**Background**

Line crews and electricians often have to join a branch cable to a through cable that is already in service. Stripping, cutting and taping the through cable is slow, and dangerous when it is live. We need an insulation piercing tap connector: it grips both cables side by side, bites through their insulation and joins the conductors.

**Goals**

- Takes class B stranded copper or aluminium cable from 4/0 AWG to 350 kcmil on both sides, in any pairing: 13.4 to 17.3 mm bare, 16 to 22 mm over the insulation.
- Goes onto the uncut through cable, which may be live. The branch carries no load during fitting and may arrive from either direction.
- Arrives assembled, and stays in one piece when opened for the cables.
- Carries 350 A on copper and 280 A on aluminium at 300 V, 60 Hz, with cables rated 90 °C. Survives a 10 kA fault for one second.
- Needs no tape or cover outdoors above ground.

**Constraints**

- Tightened with a 9/16 in socket on a 250 mm wrench, with no more than 150 N of hand force.
- Any metal that can be touched from outside stays dead, with at least 5.5 mm through air and 6.3 mm over surfaces to live metal. With both cables in, no finger reaches a live part.
- As supplied, no more than 80 mm along the cables, 75 mm across them and 95 mm high.
- No more than 700 g, because it is held up in one hand and then hangs on the cables.
- The insulating material must be self-extinguishing.
- 50,000 a year. Each is used once and replaced, never serviced. Cost matters: this is a mid-priced consumable, but a failed joint costs far more than the connector.

The designer's answer:

**How hard can a hand squeeze?**

Everything starts from the wrench. At 150 N on 250 mm I have 37.5 N·m, and the 9/16 in socket points to a 3/8 in bolt. I settle on 33.9 N·m, which is 136 N at the hand. With a nut factor of 0.2, a bolt pulls 33.9 / (0.2 × 0.009525) = 17.8 kN.

One bolt would be cheaper. Even at the full 37.5 N·m it gives only 19.7 kN for both cables, and a thicker bolt gives less pull for the same torque. Two bolts give 35.6 kN. They stand in line between the cables, 30 mm apart, so the jaws also stay level along the cables. With twenty teeth on each side of each cable, a tooth gets 35,600 / 2 / 20 = 890 N on average. One bolt would leave under 500 N, or half the contacts.

**Getting two cables in**

The through cable cannot be threaded, so its side of the jaws is open. The branch is pushed in endwise. Its groove has a thin tab at each end, one on each half, and the fitter breaks out the one he needs. The other stops the cable and keeps dirt off its cut end. Each tab is 1.1 mm thick at its free edge, where a web at each side, only 0.3 mm thick, starts the tear.

I measure jaw opening between the two halves' parting planes. At 45.5 mm the outer teeth, which stand higher than the lips, are 45.5 − 2 × 13.2 = 19 mm apart, so a 22 mm cable enters only with the loose upper half tipped up by about 7°. A 3 in bolt would then have only about 3.5 mm of full thread in the bottom plate, or 2.2 threads, and nothing would stop the fitter from unscrewing further. Half a connector could then fall on someone below. My bolts are therefore 85 mm long, with a 3 mm spring pin through each tip that meets the bottom plate at 45.5 mm, while the thread still fills the plate. A pin shears at about 6 kN. That takes some 11 N·m on a bolt that has turned freely until then, so the fitter feels the stop well before he breaks it.

The grooves are 38.5 mm apart. The worst pairing, 22 mm with 16 mm, tilts one jaw by asin(6 / 38.5) = 9°. If both jaws were held square, the thin cable would be barely bitten. I therefore let the upper half rock 10°, through oblong bores and slots, while the threads hold the bolts square to the lower half.

**Teeth and current**

I want many small contacts, all fed equally. Each half carries four flat copper blades, one on each side of each bolt, and each blade bridges both cables with five teeth at each end. Every cable meets forty teeth, though on a 4/0 the middle ones must sink about 1.1 mm into the strands before the outer ones touch; whether they do is to be tested. The middle points stand 3.8 mm over the cable's seat, against insulation up to 2.4 mm thick, and they lie on an arc that centres the cable.

The blades are 3 mm thick and about 9.5 mm deep below the gullets, so together they have 8 × 3 × 9.5 = 228 mm². That is 1.5 A/mm² at 350 A. A 10 kA fault makes it 44 A/mm², which warms the copper by roughly 15 K in a second.

Strength decides the alloy. Each blade is pushed in the middle by the clamp and held at its ends by the cables. Half its load is 4.45 kN. Just outside the bridge the moment is about 43 N·m on a section 3 × 14.4 mm, or 415 MPa if the copper works alone. Ordinary hard copper yields near 300 MPa. CuCr1Zr yields at 400 or more and still conducts well. The 2 mm nylon cheeks on both faces must help, and I rely on them. How much they help has to be worked out before release, also at the innermost gullets, where a notch adds to about the same stress. If it is too little, the blades must be deeper. Tin plating suits the blades to aluminium strands.

**Spreading the load over nylon**

A washer alone is no use on the housing: it would press mostly on the floor between the blades. A steel plate 54 × 31 mm on each half reaches over all four. Both plates are arched to bed on the housing's curved recess.

The top plate has slots for the rocking, which leave 33 mm of its 54 mm length on the crown line. At 6 mm thick it sees 17,800 × 7.75 / (33 × 6² / 6) = 700 MPa with the jaws level, and I estimate up to 850 fully rocked, so it is C45, spring tempered; the temper has yet to be set for a yield above that. A 9.5 mm plate of ordinary structural steel would carry the load at about 280 MPa, but its extra 3.5 mm would have to go on the bolts too. That would make the connector 97 mm high, 2 mm too much, and add some 40 g in all, which the footing named at the end needs.

The bottom plate is S355, 9.5 mm thick, which gives one bolt diameter of thread. It bends to about 260 MPa with the load shared evenly, against a yield of 355; unequal cables use up some of that margin.

**Keeping the steel dead**

Bolts and plates can be touched, so they must never meet the blades. The slots are blind, with 2 mm of solid nylon between blade and plate. Round each bolt a sleeve on one half runs in a socket in the other. They engage at 31 + 13.5 = 44.5 mm. The outer teeth first meet the thickest conductor at just under 38 mm, when the sleeve is nearly 7 mm deep beside the blades, though less toward the grooves.

Both halves are the same piece, one turned end over end. Each has one sleeve and one socket, one guide tongue and the notch for the other's, and one tab.

**Making 50,000**

That is 100,000 housings a year, which suits injection moulding in flame-retardant PA6T/6I-GF30, a nylon that stands heat better than PA6 but costs more. Everything draws along the bolts, with 0.6 to 1° of draft on most faces and no slides. The scores for the tabs run along the pull too. Deep cores from the jaw side keep the walls even, and two core pins meet at the waist of each sleeve's bore.

The 400,000 blades are blanked from strip with one symmetric outline, so they go in either way round. Their teeth are coined from both faces. The top plate is pierced, blanked, arched and hardened. The bottom plate is cut from 3/8 in flat bar, arched, then drilled and tapped. I buy grade 8 flange bolts, made to length and cross-drilled at the tip, spring pins, conical spring washers and silicone grease.

Assembly: press four blades into each half, meter grease into the grooves, and slide the halves together. Add the top plate and washers, hold the bottom plate in its recess, and run the bolts down through it. Last, press a pin through the tip of each bolt.

**Where it stands against the brief**

- Cable range and pairings: not shown for the most unequal pairs: 10° of rock for 9° needed, or slightly more if the thin cable is bitten deeper. How much more has to be worked out, and the bores and slots lengthened if it passes 10°. The bite on unequal pairs, and how far they bend the bolts, are to be tested.
- Uncut through cable, branch from either side: met, though a 22 mm branch passes the outer teeth with only about 0.6 mm to spare. A live cable must wait for the broader footing named below. The force to break a tab is to be tested.
- One piece when open: met at 45.5 mm, where the pins stop the bolts, unless the fitter forces them with the wrench, for which 11 / 0.25 = 44 N is enough. That stays open: the pins must be stronger, or the buyer must say whether a warning will do.
- 350 A and 280 A with 90 °C cables: not shown. The blades carry only 1.5 A/mm², but the contacts govern, and their heating is to be tested.
- 10 kA for one second: not shown either. The blades warm by only some 15 K; contacts to be tested.
- Wrench force: met, 136 N of the 150 allowed.
- Spacing to touchable steel: I estimate about 10 mm by the shortest way round a sleeve, against 5.5 and 6.3 mm. To be measured, also with the jaw rocked.
- Touchable steel stays dead: missed, as long as the wall between blades and plates can give way under the load.
- Finger safety: the cables fill most of the openings, thin ones less; to be proved with a test finger.
- Size: met, about 70 × 67 × 94 mm against 80 × 75 × 95.
- Mass: met, about 620 g as drawn, which leaves 80 g for a broader footing under the blades. Whether that is enough has to be worked out.
- Weather: grease round every tooth; to be tested.
- Self-extinguishing: met by the V0 grade.
- Cost: not costed; pieces, tools and assembly have to be priced before release.

The nylon is the weak spot. If only the part under a plate carries load, it bears 35,600 / (4 × 3 × 31) = 96 MPa, and it will creep. The bolts store only about 0.1 mm of stretch to follow it, and the spring washers at most 0.7 mm more. Fully rocked, I estimate 60 % of the load on the thicker cable and up to 150 MPa under one plate edge, with the blades past first yield if their cheeks give no help. Moist PA6-GF30 has a strength of only about 100 MPa at room temperature and less at 90 °C, too little for the one wall between live copper and touchable steel. That is why the housings are of PA6T/6I-GF30, also V0, which takes up less water and, dry, begins to soften at about 125 °C, where PA6 does at about 55 °C. It will creep less, but I can't count on it for 150 MPa at 90 °C. Blades thick enough to spare the wall would by themselves take the connector past 700 g, so before release they need a broader footing, which the model doesn't have yet. How wide it must be, and how the slots, their cheeks and the walls round the bolts make room for it, has to be worked out. Heat cycling with a 350 kcmil and 4/0 pair comes first.

design.py (build123d, millimetres) builds the pieces and their assembly, and ends with product, the parts list, where each made piece names the folder of its shop programs. Its other words: bodies: what moves as one, the first standing still; joins: how the copies of a body hold; joints: a tree, each at 0 in the pose drawn; after: joints that move first; stops: copies that meet at the end of a range; followers: pushed along until they touch; order: each copy with the way it comes from, and how far; show: about six seconds of the product at work; stands: false if it is held, hung or bolted down; mounted: what a wall, door or bench holds; comes_out: pulls right out; yearly: how many are made in a year; spec: the ratings, loads, sizes and flows of such a product; tools: tool points with their payload.

FILE: design.py
"""Two-bolt insulation piercing tap connector, 4/0 AWG to 350 kcmil. The cables lie along x: the run at -y, the tap at +y."""
from functools import cache
from math import cos, radians, sqrt, tan

from build123d import *


# Housing half: grooves up, parting line at z = 0, tongue toward +x. The upper half is the same piece, end over end.
LENGTH, WIDTH, EDGE_R = 70, 63, 2
ARCH_H, ARCH_R, SHOULDER_R = 15, 56, 7
LIP_H, LIP_CHAMFER, SEAM = 12, 0.7, 0.15
SET_BACK, LEDGE_H = 3.5, 2.5  # the other half's tab passes the end that is set back
GROOVE_Y, GROOVE_Z, GROOVE_R = 19.25, 15, 11  # for stranded cable of 16 to 22 mm over the insulation
SEAT_X, SEAT_RISE, SEAT_ANGLE = 30, 2, 55  # between its ends a groove is raised to a seat, which runs straight on to the lip at this angle
TONGUE_T, TONGUE_H = 5.5, 31.5
NOTCH_W, NOTCH_DEPTH, NOTCH_FLARE = 19, 10, 6.5
SKIRT_T, SKIRT_H = 3.5, 22
SKIRT_FLARE = 7.5  # degrees, on its inner face
TAB_Y, TAB_W, TAB_R = 6, 25.5, 11  # broken out, it leaves a window this wide, down to the groove's floor
TAB_MARK = 0.05  # it is flush with the tongue but for this hairline, which the draft deepens to 0.25 at its foot
TAB_T, GAP_X, TAB_GAP = 1.1, 32.7, 3.4  # its thickness at the free edge; the outer side and width of the gap that frees it from the body
WEB_T, SCORE_R = 0.3, 0.8  # a score up each side of its inner face leaves this web at the free edge
RECESS_L, RECESS_W, RECESS_R = 55.2, 32, 0.5
RECESS_DEPTH, BARRIER = 7, 2  # the barrier is the nylon between a plate and the live blade
WALL, RIB, BACK_T, POCKET_R, FLOOR_R = 3, 2, 2.6, 1, 0.6  # coring
DECK_Z = 13.5  # between the grooves the nylon covers the blades; opposite decks meet before the teeth do
SLOT_PLAY = 0.3  # round a blade at the floor of its slot, and the radius of the slot's corners
GRIP, GRIP_R, GRIP_Z, GRIP_PITCH = 0.08, 1, 4.5, 28  # a blade is so much larger than its seat between six ribs with lead-ins
DRAFT, CORE_DRAFT, PLAY = 1, 0.6, 0.4

# A sleeve in a socket covers each bolt; they engage before the teeth touch the thickest cable.
# Both are oblong, so that the upper half can rock 10 degrees about the cables' plane, for unequal cables.
BORE, BORE_L, BORE_FLARE, WAIST_Z = 10.2, 13.2, 5, 20  # the bore widens both ways from its waist
SLEEVE_L, SLEEVE_H, SLEEVE_TIP_W = 16.1, 31, 11.4
SOCKET_W, SOCKET_L, SOCKET_Z = 12.6, 21.6, -5
TUBE_WALL, LEAD_H, LEAD_ANGLE = 1, 2, 14  # sleeve and socket have lead-ins

# Contact blade: stamped from hard copper strip (yield 400 MPa or more) and tinned, with a jaw of five teeth in each groove.
BLADE_T, BLADE_W = 3, 56
INNER_X, OUTER_X = 5, 25.5  # a blade on each side of each bolt
JAW_W, TEETH, TOOTH_PITCH, TOOTH_H, TIP_W = 16, 5, 3.2, 4, 0.3
GULLET_PITCH, GULLET_W, GULLET_R = 3.3, 1.2, 0.6  # they take the displaced insulation
CRADLE_Z, CRADLE_R = 17.8, 8  # the points lie on this arc
LAND, BEVEL_H = 1.2, 4.5  # the teeth are coined from both faces, down to an edge this long
JAW_Z, BRIDGE_Z, BRIDGE_W, BRIDGE_FOOT, BLEND_R = 9, 12, 8, 15, 2
BARB, BARB_H, BARB_Z = 0.25, 1, 3  # at both ends; it bites into the ribs

# Plates, bolts and washers
PLATE_L, PLATE_W, PLATE_CORNER = 54, 31, 2
TOP_T, TOP_SLOT_W, TOP_SLOT_L = 6, 10.5, 20
BOTTOM_T = 9.5  # 3/8 in flat bar, for one diameter of thread
BOLT_X, BOLT_D, BOLT_L, PITCH = 15, 9.525, 85, 25.4 / 16  # 3/8-16 UNC, made to this length
TIP_D, TIP_L = 6.5, 2.5
PIN_D, PIN_HOLE, PIN_L = 3.05, 3, 14  # spring pin through the bolt's tip, as it grips its hole
HEX_AF, HEAD_H = 14.2, 8.6  # ASME B18.2.1, for a 9/16 in socket
FLANGE_D, FLANGE_T, FLANGE_H, RIM_R, ROOT_R = 19.5, 1.7, 3.2, 0.4, 0.8
WASHER_D, WASHER_BORE, WASHER_T, WASHER_H = 20.6, 10.3, 2, 2.7  # 13/16 x 13/32 x 5/64 in; tightened, it lies flat against the flange

# Grease bead: its foot, and (x, top, half width) along it
BEAD_FOOT = 3
BEAD = [(-31, 8, 5), (-25, 8.5, 7), (-18, 9.5, 7.5), (-10, 10, 7.5), (0, 13, 8), (10, 16, 8), (18, 15.5, 8), (26, 12.5, 7.5), (31, 10.5, 6)]

# Distance between the halves' parting lines: as sold, and open for the thickest run, with the upper half rocked up on its side
APART, OPEN = 45.5 - 6.25 * PITCH, 45.5  # 6 1/4 turns of the bolts between them

END_X, SIDE_Y = LENGTH / 2, WIDTH / 2
ARCH_Z = ARCH_R - ARCH_H  # axis of the arch, the recess's floor, the plates and the blade's back
BED_R = ARCH_R - RECESS_DEPTH
BED_Z = RECESS_DEPTH - ARCH_H  # crown of the recess's floor
FLOOR_Z = BED_Z + BARRIER
SILL_Z = GROOVE_Z - GROOVE_R
BOLTS = [(-BOLT_X, 0), (BOLT_X, 0)]
GROOVES = [-GROOVE_Y, GROOVE_Y]
ROWS = [-OUTER_X, -INNER_X, INNER_X, OUTER_X]
SHUT = 2 * DECK_Z
UPPER_Z = BOLT_L - WASHER_H - TOP_T + BED_Z
LOWER_Z = UPPER_Z - APART
PIN_Z = UPPER_Z - OPEN + BED_Z - BOTTOM_T - PIN_D / 2  # above the bolt's tip: the pin meets the bottom plate when the jaws are open
LEAN = tan(radians(DRAFT))
ON_FLOOR = (Align.CENTER, Align.CENTER, Align.MIN)


def roller(radius, z, y=0):
    """A long cylinder along x."""
    return Solid.make_cylinder(radius, 2 * LENGTH, Plane((-LENGTH, y, z), x_dir=(0, 0, 1), z_dir=(1, 0, 0)))


def block(x0, x1, y0, y1, height, z=0, corner=0, draft=DRAFT):
    """A drafted block that rises from its outline at z, or hangs if the height is negative. A negative draft widens it."""
    if draft < 0:
        grow = abs(height) * tan(radians(-draft))
        return block(x0 - grow, x1 + grow, y0 - grow, y1 + grow, -height, z + height, corner, -draft)
    with BuildPart() as part:
        with BuildSketch(Plane(((x0 + x1) / 2, (y0 + y1) / 2, z), x_dir=(1, 0, 0), z_dir=(0, 0, height))) as plan:
            Rectangle(x1 - x0, y1 - y0)
            if corner:
                fillet(plan.vertices(), corner)
        extrude(amount=abs(height), taper=draft)
    return part.part


def pad(x0, x1, y0, y1, height):
    """A block that straddles the parting line, with a rounded underside."""
    with BuildPart() as part:
        add(block(x0, x1, y0, y1, -LEDGE_H, corner=EDGE_R))
        fillet(part.edges().group_by(Axis.Z)[0], 0.9 * EDGE_R)
        add(block(x0, x1, y0, y1, height, corner=EDGE_R))
    return part.part


def oblong(x, width, length, z0, z1, draft=CORE_DRAFT):
    """A drafted pin on a bolt's axis, longer along y, of these sizes at z0 and wider toward z1."""
    with BuildPart() as part:
        with BuildSketch(Plane((x, 0, z1), x_dir=(0, 1, 0), z_dir=(0, 0, z0 - z1))):
            grow = 2 * abs(z1 - z0) * tan(radians(draft))
            SlotOverall(length + grow, width + grow)
        extrude(amount=abs(z1 - z0), taper=draft)
    return part.part


def bolt_room(x, wall=0):
    """The room that a bolt sweeps as the half rocks, with a wall round it."""
    with BuildPart() as part:
        for z in (SLEEVE_H, WAIST_Z, -ARCH_H):
            depth = abs(z - WAIST_Z)
            with BuildSketch(Plane((x, 0, z), x_dir=(0, 1, 0), z_dir=(0, 0, 1))):
                SlotOverall(BORE_L + 2 * (wall + depth * tan(radians(BORE_FLARE))), BORE + 2 * (wall + depth * tan(radians(CORE_DRAFT))))
        loft(ruled=True)
    return part.part


def floor_section(width, top, sink=0, draft=CORE_DRAFT):
    """The section of a half's hollow, of this width at the parting line: its floor follows the back and rises over the recess."""
    with BuildSketch() as hump:
        half = RECESS_W / 2
        Polygon((-half, 0), (-half - ARCH_H / 2, -ARCH_H), (half + ARCH_H / 2, -ARCH_H), (half, 0), align=None)
        with Locations((0, ARCH_Z)):
            Circle(BED_R - BARRIER, mode=Mode.SUBTRACT)
    with BuildSketch() as section:
        side = [(width / 2 + z * tan(radians(draft)), z) for z in (-ARCH_H, top)]
        Polygon(*side, *[(-y, z) for y, z in side[::-1]], align=None)
        with Locations((0, ARCH_Z - sink)):
            Circle(ARCH_R - BACK_T, mode=Mode.INTERSECT)
        with Locations((0, -sink)):
            add(hump.sketch, mode=Mode.SUBTRACT)
        fillet([v for v in section.vertices() if v.Y < 0], BLEND_R)
    return section.sketch


def arched_body():
    """The outside of a housing half, before its jaw side is cut."""
    with BuildPart() as part:
        with BuildSketch(Plane.YZ) as section:
            foot, top = SIDE_Y - 2 * ARCH_H * LEAN, SIDE_Y - LIP_H * LEAN
            Polygon((-foot, -2 * ARCH_H), (foot, -2 * ARCH_H), (SIDE_Y, 0), (top, LIP_H), (-top, LIP_H), (-SIDE_Y, 0), align=None)
            with Locations((0, ARCH_Z)):
                Circle(ARCH_R, mode=Mode.INTERSECT)
            fillet(section.vertices().group_by(Axis.Y)[0], SHOULDER_R)
        extrude(amount=LENGTH, both=True)
        ends = (SET_BACK - END_X, END_X, -WIDTH, WIDTH)
        add(block(*ends, 2 * LIP_H) + block(*ends, -2 * ARCH_H), mode=Mode.INTERSECT)
        fillet([e for e in part.edges() if abs(e.center().X) > END_X / 2 and e.bounding_box().size.Z > 1], EDGE_R)
        # Ledge that carries the run groove to the full length
        ledge = (-END_X, -BOLT_X, -SIDE_Y, PLAY - NOTCH_W / 2)
        add(pad(*ledge, LIP_H))
        # Skirt: with the other half's it screens the tap side from fingers
        add(pad(PLAY, END_X, GROOVE_Y, SIDE_Y + SKIRT_T, SKIRT_H))
        add(block(-LENGTH, LENGTH, 0, SIDE_Y + PLAY, SKIRT_H, LIP_H, draft=-SKIRT_FLARE), mode=Mode.SUBTRACT)
        # Deck between the grooves
        add(block(-SEAT_X, SEAT_X, -GROOVE_Y, GROOVE_Y, DECK_Z))
        # Seam along the parting line; the skirt, where the gate is cut off, stays flush
        with BuildSketch():
            for x0, x1, y0, y1 in ((SET_BACK - END_X, END_X, -SIDE_Y, SIDE_Y), ledge):
                with Locations(((x0 + x1) / 2, (y0 + y1) / 2)):
                    RectangleRounded(x1 - x0 + 2 * SEAM, y1 - y0 + 2 * SEAM, EDGE_R + SEAM)
        extrude(amount=SEAM, both=True)
    return part.part


def recess():
    """The room for a plate."""
    with BuildPart() as part:
        add(block(-RECESS_L / 2, RECESS_L / 2, -RECESS_W / 2, RECESS_W / 2, -ARCH_H, BED_Z / 3, POCKET_R, -DRAFT))
        add(roller(BED_R, ARCH_Z), mode=Mode.SUBTRACT)
        fillet(part.faces().sort_by(Axis.Z)[-1].edges(), RECESS_R)
    return part.part


def end_wall():
    """The guide tongue, and beside it the wall that becomes the tab."""
    with BuildPart() as part:
        with BuildSketch(Plane.YZ):
            with BuildLine():
                edge, skirt = TAB_Y + TAB_W - 1, SIDE_Y + SKIRT_T - EDGE_R
                Polyline((edge - TAB_R, TONGUE_H), (0, TONGUE_H), (0, 0), (skirt, 0), (skirt, SKIRT_H), (edge, SKIRT_H))
                TangentArc((edge - TAB_R, TONGUE_H), (edge, SKIRT_H), tangent=(1, 0))
            make_face()
        extrude(amount=LENGTH)
        add(block(END_X - SET_BACK + PLAY, END_X, -WIDTH, WIDTH, 2 * TONGUE_H), mode=Mode.INTERSECT)
        add(block(END_X - TONGUE_T, END_X, -NOTCH_W / 2, TAB_Y + 1, TONGUE_H))
        # Seam between tongue and tab
        with BuildSketch():
            with Locations((END_X, TAB_Y - 2 * SEAM)):
                RegularPolygon(SEAM, 4, major_radius=False)
        extrude(amount=TONGUE_H / cos(radians(DRAFT)), dir=(-LEAN, 0, 1))
    return part.part


def scores():
    """What makes the tab: a hairline outside, and inside a step along its foot and a score up each side."""
    face, depth = END_X - TONGUE_H * LEAN - TAB_MARK, SILL_Z - TONGUE_H
    with BuildPart() as part:
        add(block(face, LENGTH, TAB_Y, SIDE_Y + SKIRT_T - EDGE_R - PLAY, depth, TONGUE_H, draft=CORE_DRAFT))
        chamfer(part.edges().group_by(Axis.Z)[0].sort_by(Axis.X)[0], 2 * SEAM)
        add(block(GAP_X - RIB, face - TAB_T, TAB_Y, TAB_Y + TAB_W, depth, TONGUE_H, draft=CORE_DRAFT))
        with BuildSketch(Plane.XY.offset(TONGUE_H)):
            with Locations(*[(face - WEB_T - SCORE_R, y) for y in (TAB_Y + SCORE_R / 2, TAB_Y + TAB_W - SCORE_R / 2)]):
                Circle(SCORE_R)
        extrude(amount=depth, taper=CORE_DRAFT)
    return part.part


def groove(y, end):
    """The room for a cable, as far as x = end, less the raised seat."""
    with BuildPart() as seat:
        add(block(-SEAT_X, SEAT_X, -SIDE_Y, SIDE_Y, DECK_Z))
        with BuildSketch(Plane.YZ):
            with Locations(Location((y, GROOVE_Z + SEAT_RISE), SEAT_ANGLE if y > 0 else -SEAT_ANGLE)):
                Circle(GROOVE_R)
                Rectangle(GROOVE_R, GROOVE_R, align=(Align.MIN if y > 0 else Align.MAX, Align.MAX))
        extrude(amount=LENGTH, both=True, mode=Mode.SUBTRACT)
    with BuildPart() as part:
        with BuildSketch(Plane.YZ.offset(end)):
            with Locations((y, GROOVE_Z)):
                Circle(GROOVE_R)
                top = GROOVE_R + TONGUE_H * tan(radians(CORE_DRAFT))
                Polygon((-GROOVE_R, 0), (GROOVE_R, 0), (top, TONGUE_H), (-top, TONGUE_H), align=None)
        extrude(amount=-2 * LENGTH)
        add(seat.part, mode=Mode.SUBTRACT)
    return part.part


def notch():
    """The room in which the other half's tongue slides and rocks."""
    back = block(-LENGTH, TONGUE_T - END_X + PLAY, -NOTCH_W, NOTCH_W, TONGUE_H, -NOTCH_DEPTH, draft=-CORE_DRAFT)
    return back & block(-LENGTH, 0, -NOTCH_W / 2, NOTCH_W / 2, TONGUE_H, -NOTCH_DEPTH, draft=-NOTCH_FLARE)


def pocket(xs, ys, floor=-ARCH_H, top=TONGUE_H, rounded=True):
    """A narrow drafted pocket, which leaves the back its wall."""
    with BuildPart() as part:
        add(block(*xs, *ys, floor - top, top, draft=CORE_DRAFT) & roller(ARCH_R - BACK_T, ARCH_Z))
        if rounded:
            fillet([e for e in part.edges() if e.bounding_box().size.Z > LIP_H - WALL], POCKET_R)
            fillet(part.faces().sort_by(Axis.Z)[0].edges(), FLOOR_R)
    return part.part


def coring():
    """Pockets that keep the walls even, and free the tab."""
    outer, side = SIDE_Y - WALL, SIDE_Y + PLAY
    gap = (GAP_X - TAB_GAP, GAP_X)
    with BuildPart() as part:
        # In the end wall, and up the inside of the tongue
        add(pocket((END_X - TONGUE_T, END_X - WALL), (-outer, -NOTCH_W / 2), top=LIP_H))
        add(pocket((END_X - TONGUE_T - PLAY, END_X - RIB), (PLAY - TAB_Y, TAB_Y - WALL)))
        # The ledge would sink if it were solid
        add(pocket((WALL - END_X, TONGUE_T - END_X), (-outer, -NOTCH_W / 2 - WALL - 1), WALL - LEDGE_H, LIP_H))
        # Behind the tab, and shallow ones round the corner and along the skirt
        add(pocket(gap, (TAB_Y - PLAY, outer)))
        add([pocket(xs, (y, side), WALL - LEDGE_H, rounded=False) for xs, y in ((gap, GROOVE_Y), ((PLAY + WALL, GAP_X), side - RIB - PLAY))])
    return part.part


def hollow(x, length, radius, tube=None):
    """A pocket across both grooves, of this length at the floor and with its corners rounded. It may leave a tube standing."""
    with BuildPart() as part:
        with BuildSketch(Plane.YZ):
            add(floor_section(BLADE_W + 2 * SLOT_PLAY, DECK_Z + 1))
        extrude(amount=LENGTH, both=True)
        half = length / 2 - (ARCH_H + FLOOR_Z) * tan(radians(CORE_DRAFT))
        add(block(x - half, x + half, -WIDTH, WIDTH, WIDTH, -ARCH_H, draft=-CORE_DRAFT), mode=Mode.INTERSECT)
        if tube:
            add(tube, mode=Mode.SUBTRACT)
            fillet([e for e in part.edges() if abs(e.center().Y) < GROOVE_Y and e.bounding_box().size.Z > DECK_Z], 1.2 * radius)
        fillet([e for e in part.edges() if e.center().Z < 0], radius)
    return part.part


def blade_slot():
    """A blade's slot, with two ribs on each cheek and one at each end."""
    stand = 2 * GRIP_R - GRIP
    with BuildPart() as rib:
        with BuildSketch(Plane.XY.offset(GRIP_Z)) as plan:
            RegularPolygon(GRIP_R, 8, major_radius=False, rotation=22.5)
        extrude(amount=-GRIP_Z - ARCH_H)
        extrude(plan.sketch, amount=1.25 * LEAD_H, taper=LEAD_ANGLE)
    with BuildPart() as part:
        add(hollow(0, BLADE_T + 2 * SLOT_PLAY, SLOT_PLAY))
        with Locations(*GridLocations(BLADE_T + stand, GRIP_PITCH, 2, 2), *GridLocations(0, BLADE_W + stand, 1, 2)):
            add(rib.part, mode=Mode.SUBTRACT)
    return part.part


def sleeve():
    """The outside of the sleeve, which stands on the deck."""
    width, shoulder = BORE + 2 * TUBE_WALL, SLEEVE_H - LEAD_H
    length = SLEEVE_L + 2 * LEAD_H * tan(radians(CORE_DRAFT))
    with BuildPart() as part:
        add(oblong(BOLT_X, width, length, shoulder, 0))
        for z, size in ((shoulder, (length, width)), (SLEEVE_H, (SLEEVE_L, SLEEVE_TIP_W))):
            with BuildSketch(Plane((BOLT_X, 0, z), x_dir=(0, 1, 0), z_dir=(0, 0, 1))):
                SlotOverall(*size)
        loft(ruled=True)
    return part.part


def socket():
    """The bore for the other half's sleeve, with its lead-in."""
    with BuildPart() as part:
        add(oblong(-BOLT_X, SOCKET_W, SOCKET_L, SOCKET_Z, DECK_Z + 1))
        fillet(part.edges().group_by(Axis.Z)[0], FLOOR_R)
        add(oblong(-BOLT_X, SOCKET_W - 0.1, SOCKET_L - 0.1, DECK_Z - LEAD_H - 1, DECK_Z + 1, LEAD_ANGLE))
    return part.part


def make_housing():
    """One half of the insulating body."""
    slot_and_cheeks = BLADE_T + 2 * (SLOT_PLAY + RIB)
    with BuildPart() as part:
        add([arched_body(), end_wall(), sleeve()])
        fillet([e for e in part.edges() if (e.center() - Vector(BOLT_X, 0, DECK_Z)).length < BORE and e.bounding_box().size.Z < 1], TUBE_WALL / 2)
        add([groove(-GROOVE_Y, LENGTH), groove(GROOVE_Y, GAP_X - RIB), notch(), recess()], mode=Mode.SUBTRACT)
        with BuildSketch(Plane.YZ):
            with Locations((LIP_H * LEAN - SIDE_Y, LIP_H)):
                RegularPolygon(LIP_CHAMFER, 4)
        extrude(amount=LENGTH, both=True, mode=Mode.SUBTRACT)
        add([coring(), scores()], mode=Mode.SUBTRACT)
        # Four slots, and the coring between their cheeks
        slot = blade_slot()
        with Locations(*[(x, 0) for x in ROWS]):
            add(slot, mode=Mode.SUBTRACT)
        tubes = [oblong(-BOLT_X, SOCKET_W + 2 * RIB, SOCKET_L + 2 * RIB, DECK_Z + 2, -ARCH_H), None, bolt_room(BOLT_X, RIB)]
        add([hollow((a + b) / 2, b - a - slot_and_cheeks, POCKET_R, tube) for a, b, tube in zip(ROWS, ROWS[1:], tubes)], mode=Mode.SUBTRACT)
        add(socket(), mode=Mode.SUBTRACT)
        add([bolt_room(x) for x, _ in BOLTS], mode=Mode.SUBTRACT)
    return part.part


def blade_outline():
    """A bridge between two toothed jaws, over a back that beds on the whole floor of its slot."""
    def flats(count, pitch, width, radius):
        """Both ends of each point or gullet, on an arc about the cable."""
        places = [(i - (count - 1) / 2) * pitch for i in range(count)]
        return [(GROOVE_Y + u + side * width / 2, CRADLE_Z - sqrt(radius**2 - u**2)) for u in places for side in (-1, 1)]

    jaw = sorted(flats(TEETH, TOOTH_PITCH, TIP_W, CRADLE_R) + flats(TEETH - 1, GULLET_PITCH, GULLET_W, CRADLE_R + TOOTH_H))
    half = [(BRIDGE_W / 2, BRIDGE_Z), (BRIDGE_FOOT / 2, JAW_Z), (GROOVE_Y - JAW_W / 2, JAW_Z), *jaw,
            (GROOVE_Y + JAW_W / 2, JAW_Z), (BLADE_W / 2, JAW_Z - 1), (BLADE_W / 2, 0)]
    with BuildSketch() as outline:
        Polygon(*half[::-1], *[(-y, z) for y, z in half], align=None)
        fillet([v for v in outline.vertices() if abs(v.X) < BRIDGE_FOOT / 2 + 1], BLEND_R)
        fillet([v for v in outline.vertices() if v.Y < JAW_Z + 0.1 and abs(abs(v.X) - GROOVE_Y) < JAW_W / 2 + 0.1], GULLET_R)
        add(floor_section(BLADE_W, BARB_Z, GRIP / 2, draft=0))
        # Barbs
        Polygon((BLADE_W / 2 + BARB, BARB_Z), (-BLADE_W / 2 - BARB, BARB_Z), (-BLADE_W / 2, BARB_Z - BARB_H), (BLADE_W / 2, BARB_Z - BARB_H), align=None)
    return outline.sketch


def bevels():
    """What the coining dies press from both faces of both jaws: a shallow cone about each cable."""
    with BuildPart() as cones:
        with BuildSketch():
            inner = LAND / 2 - (BLADE_T - LAND) / 2 / BEVEL_H
            Polygon((inner, 0), (BLADE_T / 2, 0), (BLADE_T / 2, CRADLE_R + BEVEL_H), (inner, CRADLE_R - 1), align=None)
            mirror(about=Plane.YZ)
        revolve(axis=Axis.X)
    return [Pos(0, y, CRADLE_Z) * cone for y in GROOVES for cone in cones.solids()]


@cache
def make_blade():
    """As it stands in a housing half, about x = 0."""
    with BuildPart() as part:
        with BuildSketch(Plane.YZ):
            add(blade_outline())
        extrude(amount=BLADE_T / 2, both=True)
        add(bevels(), mode=Mode.SUBTRACT)
    return part.part


def arched_plate(thickness):
    """In a housing half's coordinates: it beds on the whole floor of the recess."""
    with BuildPart() as part:
        with BuildSketch(Plane.XY.offset(-2 * ARCH_H)):
            RectangleRounded(PLATE_L, PLATE_W, PLATE_CORNER)
        extrude(amount=2 * ARCH_H)
        add(roller(BED_R + thickness, ARCH_Z) - roller(BED_R, ARCH_Z), mode=Mode.INTERSECT)
    return part.part


def make_top_plate():
    """The washers stand on its crown, which rolls under them as the upper half rocks; the bolts move in its slots."""
    with BuildPart() as part:
        add(arched_plate(TOP_T))
        with BuildSketch():
            with Locations(*BOLTS):
                SlotOverall(TOP_SLOT_L, TOP_SLOT_W, rotation=90)
        extrude(amount=-2 * ARCH_H, mode=Mode.SUBTRACT)
    return part.part


def make_bottom_plate():
    """Tapped for both bolts, which it keeps square to the lower half."""
    with BuildPart() as part:
        add(arched_plate(BOTTOM_T))
        with Locations(*BOLTS):
            Hole(BOLT_D / 2)
    return part.part


def make_bolt():
    shank, crown = BOLT_D / 2, HEX_AF / 2 - 0.2
    with BuildPart() as part:
        with BuildSketch() as hexagon:
            RegularPolygon(HEX_AF / 2, 6, major_radius=False)
            fillet(hexagon.vertices(), ROOT_R)
        extrude(amount=HEAD_H)
        Cone(crown + HEAD_H * sqrt(3), crown, HEAD_H, align=ON_FLOOR, mode=Mode.INTERSECT)
        with BuildSketch(Plane.XZ) as profile:
            Polygon((0, -BOLT_L), (TIP_D / 2, -BOLT_L), (shank, TIP_L - BOLT_L), (shank, 0), (FLANGE_D / 2, 0), (FLANGE_D / 2, FLANGE_T), (crown - ROOT_R, FLANGE_H), (0, FLANGE_H), align=None)
            fillet(profile.vertices().group_by(Axis.X)[-1], RIM_R)
        revolve(axis=Axis.Z)
        fillet(part.edges().filter_by(GeomType.HYPERBOLA).sort_by(Axis.Z)[0], ROOT_R)
        with Locations((0, 0, PIN_Z - BOLT_L)):
            Cylinder(PIN_HOLE / 2, 2 * BOLT_D, rotation=(0, 90, 0), mode=Mode.SUBTRACT)
    return part.part


def make_pin():
    """In the bolt's coordinates: it keeps the bolt from leaving the bottom plate."""
    with BuildPart() as part:
        with Locations((0, 0, PIN_Z - BOLT_L)):
            Cylinder(PIN_D / 2, PIN_L, rotation=(0, 90, 0))
    return part.part


def make_washer():
    bore, rim = WASHER_BORE / 2, WASHER_D / 2
    with BuildPart() as part:
        with BuildSketch(Plane.XZ) as profile:
            Polygon((rim, 0), (rim, WASHER_T), (bore, WASHER_H), (bore, WASHER_H - WASHER_T), align=None)
            fillet(profile.vertices().group_by(Axis.X)[-1].sort_by(Axis.Y)[-1], RIM_R)
        revolve(axis=Axis.Z)
    return part.part


def make_grease():
    """One metered bead, lying on a groove's seat and round its teeth."""
    with BuildPart() as part:
        for x, top, half_w in BEAD:
            with BuildSketch(Plane((x, 0, (top + BEAD_FOOT) / 2), x_dir=(0, 0, -1), z_dir=(1, 0, 0))):
                Ellipse((top - BEAD_FOOT) / 2, half_w)
        loft()
        add(roller(GROOVE_R, GROOVE_Z + SEAT_RISE), mode=Mode.INTERSECT)
        add([Pos(x, -GROOVE_Y) * make_blade() for x in ROWS], mode=Mode.SUBTRACT)
    return part.part


if __name__ == "__main__":
    housing, blade, bolt, pin, washer, grease = make_housing(), make_blade(), make_bolt(), make_pin(), make_washer(), make_grease()
    upper, lower = Location((0, 0, UPPER_Z), (0, 180, 0)), Location((0, 0, LOWER_Z))
    assembly = Compound(children=[
        upper * housing,  # Housing-1
        lower * housing,  # Housing-2
        *[half * Pos(x, 0) * blade for half in (upper, lower) for x in ROWS],  # Blade
        *[half * Pos(0, y) * grease for half in (upper, lower) for y in GROOVES],  # Grease
        upper * make_top_plate(),  # Top plate-1
        lower * make_bottom_plate(),  # Bottom plate-1
        *[Pos(x, y, BOLT_L - WASHER_H) * washer for x, y in BOLTS],  # Washer
        Location((-BOLT_X, 0, BOLT_L), (0, 0, 90)) * bolt,  # Bolt-1
        Location((BOLT_X, 0, BOLT_L), (0, 0, 90)) * bolt,  # Bolt-2
        Location((-BOLT_X, 0, BOLT_L), (0, 0, 90)) * pin,  # Stop pin-1
        Location((BOLT_X, 0, BOLT_L), (0, 0, 90)) * pin,  # Stop pin-2
    ])

UP, DOWN = [0, 0, 1], [0, 0, -1]
UPPER_GREASE, LOWER_GREASE = ["Grease-1", "Grease-2"], ["Grease-3", "Grease-4"]
UPPER_BLADES, LOWER_BLADES = [f"Blade-{n}" for n in (1, 2, 3, 4)], [f"Blade-{n}" for n in (5, 6, 7, 8)]
STROKE = [APART - OPEN, APART - SHUT]  # from where the stop pins meet the bottom plate to where the decks meet
TURNS = [360 * mm / PITCH for mm in STROKE]
TO_OPEN = 360 * (APART - OPEN) / PITCH

product = {
    "name": "Insulation piercing tap connector, 4/0 AWG to 350 kcmil",
    "yearly": 50000,
    "pieces": {
        "Housing": {"folder": "housing", "material": "PA6T/6I-GF30 V0", "finish": "#2b2728 plastic"},
        "Blade": {"folder": "blade", "material": "copper CuCr1Zr", "finish": "tin"},
        "Top plate": {"folder": "top_plate", "material": "steel C45", "finish": "zinc steel"},
        "Bottom plate": {"folder": "bottom_plate", "material": "structural steel S355", "finish": "zinc steel",
                         "threads": [{"male": False, "d": BOLT_D, "pitch": PITCH, "from": [x, y, BED_Z], "to": [x, y, BED_Z - BOTTOM_T]} for x, y in BOLTS]},
        "Bolt": {"bought": "hex flange bolt 3/8-16 UNC x 85 mm, grade 8, fully threaded, cross-drilled at the tip, zinc flake", "material": "bolt steel 23MnB4", "finish": "zinc steel",
                 "threads": [{"male": True, "d": BOLT_D, "pitch": PITCH, "from": [0, 0, -BOLT_L], "to": [0, 0, -2 * PITCH]}]},
        "Stop pin": {"bought": "slotted spring pin 3 x 14 mm, heavy duty, zinc flake", "material": "spring steel", "finish": "zinc steel"},
        "Washer": {"bought": "conical spring washer 3/8 in, zinc flake", "material": "spring steel", "finish": "zinc steel"},
        "Grease": {"bought": "silicone sealing grease, metered", "material": "silicone gel", "finish": "clear"},
    },
    "bodies": {
        "upper jaw": ["Housing-1", "Top plate-1", "Washer-1", "Washer-2", *UPPER_BLADES, *UPPER_GREASE],
        "lower jaw": ["Housing-2", "Bottom plate-1", *LOWER_BLADES, *LOWER_GREASE],
        "bolt 1": ["Bolt-1", "Stop pin-1"],
        "bolt 2": ["Bolt-2", "Stop pin-2"],
    },
    "joins": [
        *[[b, "Housing-1", "press"] for b in UPPER_BLADES],
        *[[b, "Housing-2", "press"] for b in LOWER_BLADES],
        ["Housing-2", "Bottom plate-1", "rests"],
        ["Stop pin-1", "Bolt-1", "press"],
        ["Stop pin-2", "Bolt-2", "press"],
        # The grease is no glue: it only clings to its groove and teeth
        *[[g, "Housing-1", "glue"] for g in UPPER_GREASE],
        *[[g, "Housing-2", "glue"] for g in LOWER_GREASE],
    ],
    # The bolts are tightened alternately, a little at a time, not one after the other
    # Opened, the halves slide out of each other, but still hang together on the bolts
    "joints": [
        {"name": "clamp", "type": "slide", "on": "upper jaw", "moves": "lower jaw", "at": [0, 0, LOWER_Z], "axis": UP, "range": STROKE, "comes_out": True},
        {"name": "bolt 1", "type": "screw", "on": "lower jaw", "moves": "bolt 1", "at": [-BOLT_X, 0, LOWER_Z], "axis": DOWN, "pitch": PITCH, "range": TURNS, "after": {"bolt 2": TURNS[0]}},
        {"name": "bolt 2", "type": "screw", "on": "lower jaw", "moves": "bolt 2", "at": [BOLT_X, 0, LOWER_Z], "axis": DOWN, "pitch": PITCH, "range": TURNS, "after": {"bolt 1": TURNS[1]}},
    ],
    # The lower jaw hangs on both bolts, and follows whichever is further in
    "followers": [{"joint": "clamp", "between": ["Bolt-1", "Washer-1"], "toward": -1}],
    "stops": [
        # The decks meet there; in use the cables and the torque end the stroke before
        {"joint": "clamp", "at": STROKE[1], "between": ["Housing-2", "Housing-1"]},
        # The pins keep the bolts in the bottom plate
        *[{"joint": f"bolt {n}", "at": TURNS[0], "between": [f"Stop pin-{n}", "Bottom plate-1"]} for n in (1, 2)],
    ],
    "order": [
        {"put": ["Housing-2"]},
        {"put": LOWER_BLADES, "from": UP, "travel": 45},
        {"put": LOWER_GREASE, "from": UP, "travel": 30},
        {"group": "upper half", "steps": [
            {"put": ["Housing-1"]},
            {"put": UPPER_BLADES, "from": DOWN, "travel": 45},
            {"put": UPPER_GREASE, "from": DOWN, "travel": 30},
        ]},
        {"put": ["@upper half"], "from": UP, "travel": 40},
        {"put": ["Top plate-1"], "from": UP, "travel": 15},
        {"put": ["Washer-1", "Washer-2"], "from": UP, "travel": 10},
        {"put": ["Bottom plate-1"], "from": DOWN, "travel": 15},
        # The bolts are screwed, not pushed, through the bottom plate
        {"put": ["Bolt-1", "Bolt-2"], "from": UP, "travel": 90},
        {"put": ["Stop pin-1", "Stop pin-2"], "from": [0, 1, 0], "travel": 20},
    ],
    "show": [
        {"move": {"bolt 1": TO_OPEN, "bolt 2": TO_OPEN}, "seconds": 1.5},
        {"move": {"bolt 1": 0, "bolt 2": 0}, "seconds": 1.5},
        *[{"move": {bolt: TURNS[1] * share}, "seconds": 0.8} for share in (0.5, 1) for bolt in ("bolt 1", "bolt 2")],
    ],
    "stands": False,
    # It is held in the hand while it is fitted, and then hangs on its cables by both jaws
    "mounted": ["Housing-1"],
    "spec": {
        "size": [LENGTH, WIDTH + SKIRT_T, BOLT_L + HEAD_H], "grams": 620,
        "volts": 300, "amps": 350, "hz": 60, "ka": 10, "watts_lost": 3.7,
        # Class B stranded cable in both grooves; a 9/16 in socket on the heads
        "mates": [["Housing-1", "cable 4/0 AWG to 350 kcmil"], ["Housing-2", "cable 4/0 AWG to 350 kcmil"], ["Bolt-1", "hex 9/16 in"], ["Bolt-2", "hex 9/16 in"]],
        # Both bolts free it and the tap is drawn out first; the run may be live but the tap unloaded, and it is used once
        "swap": {"pull": [0, 1, 0], "grip": "Housing-1", "release": "bolt 1", "live": True, "tools": True},
        # By a 250 mm wrench; the second bolt adds as much again
        "work": [{"drive": "bolt 1", "by": "hand", "out": "clamp", "travel": STROKE[1] - STROKE[0], "newtons": 18000}],
        "loads": [{"joint": f"bolt {n}", "newton_metres": 33.9} for n in (1, 2)],
    },
}
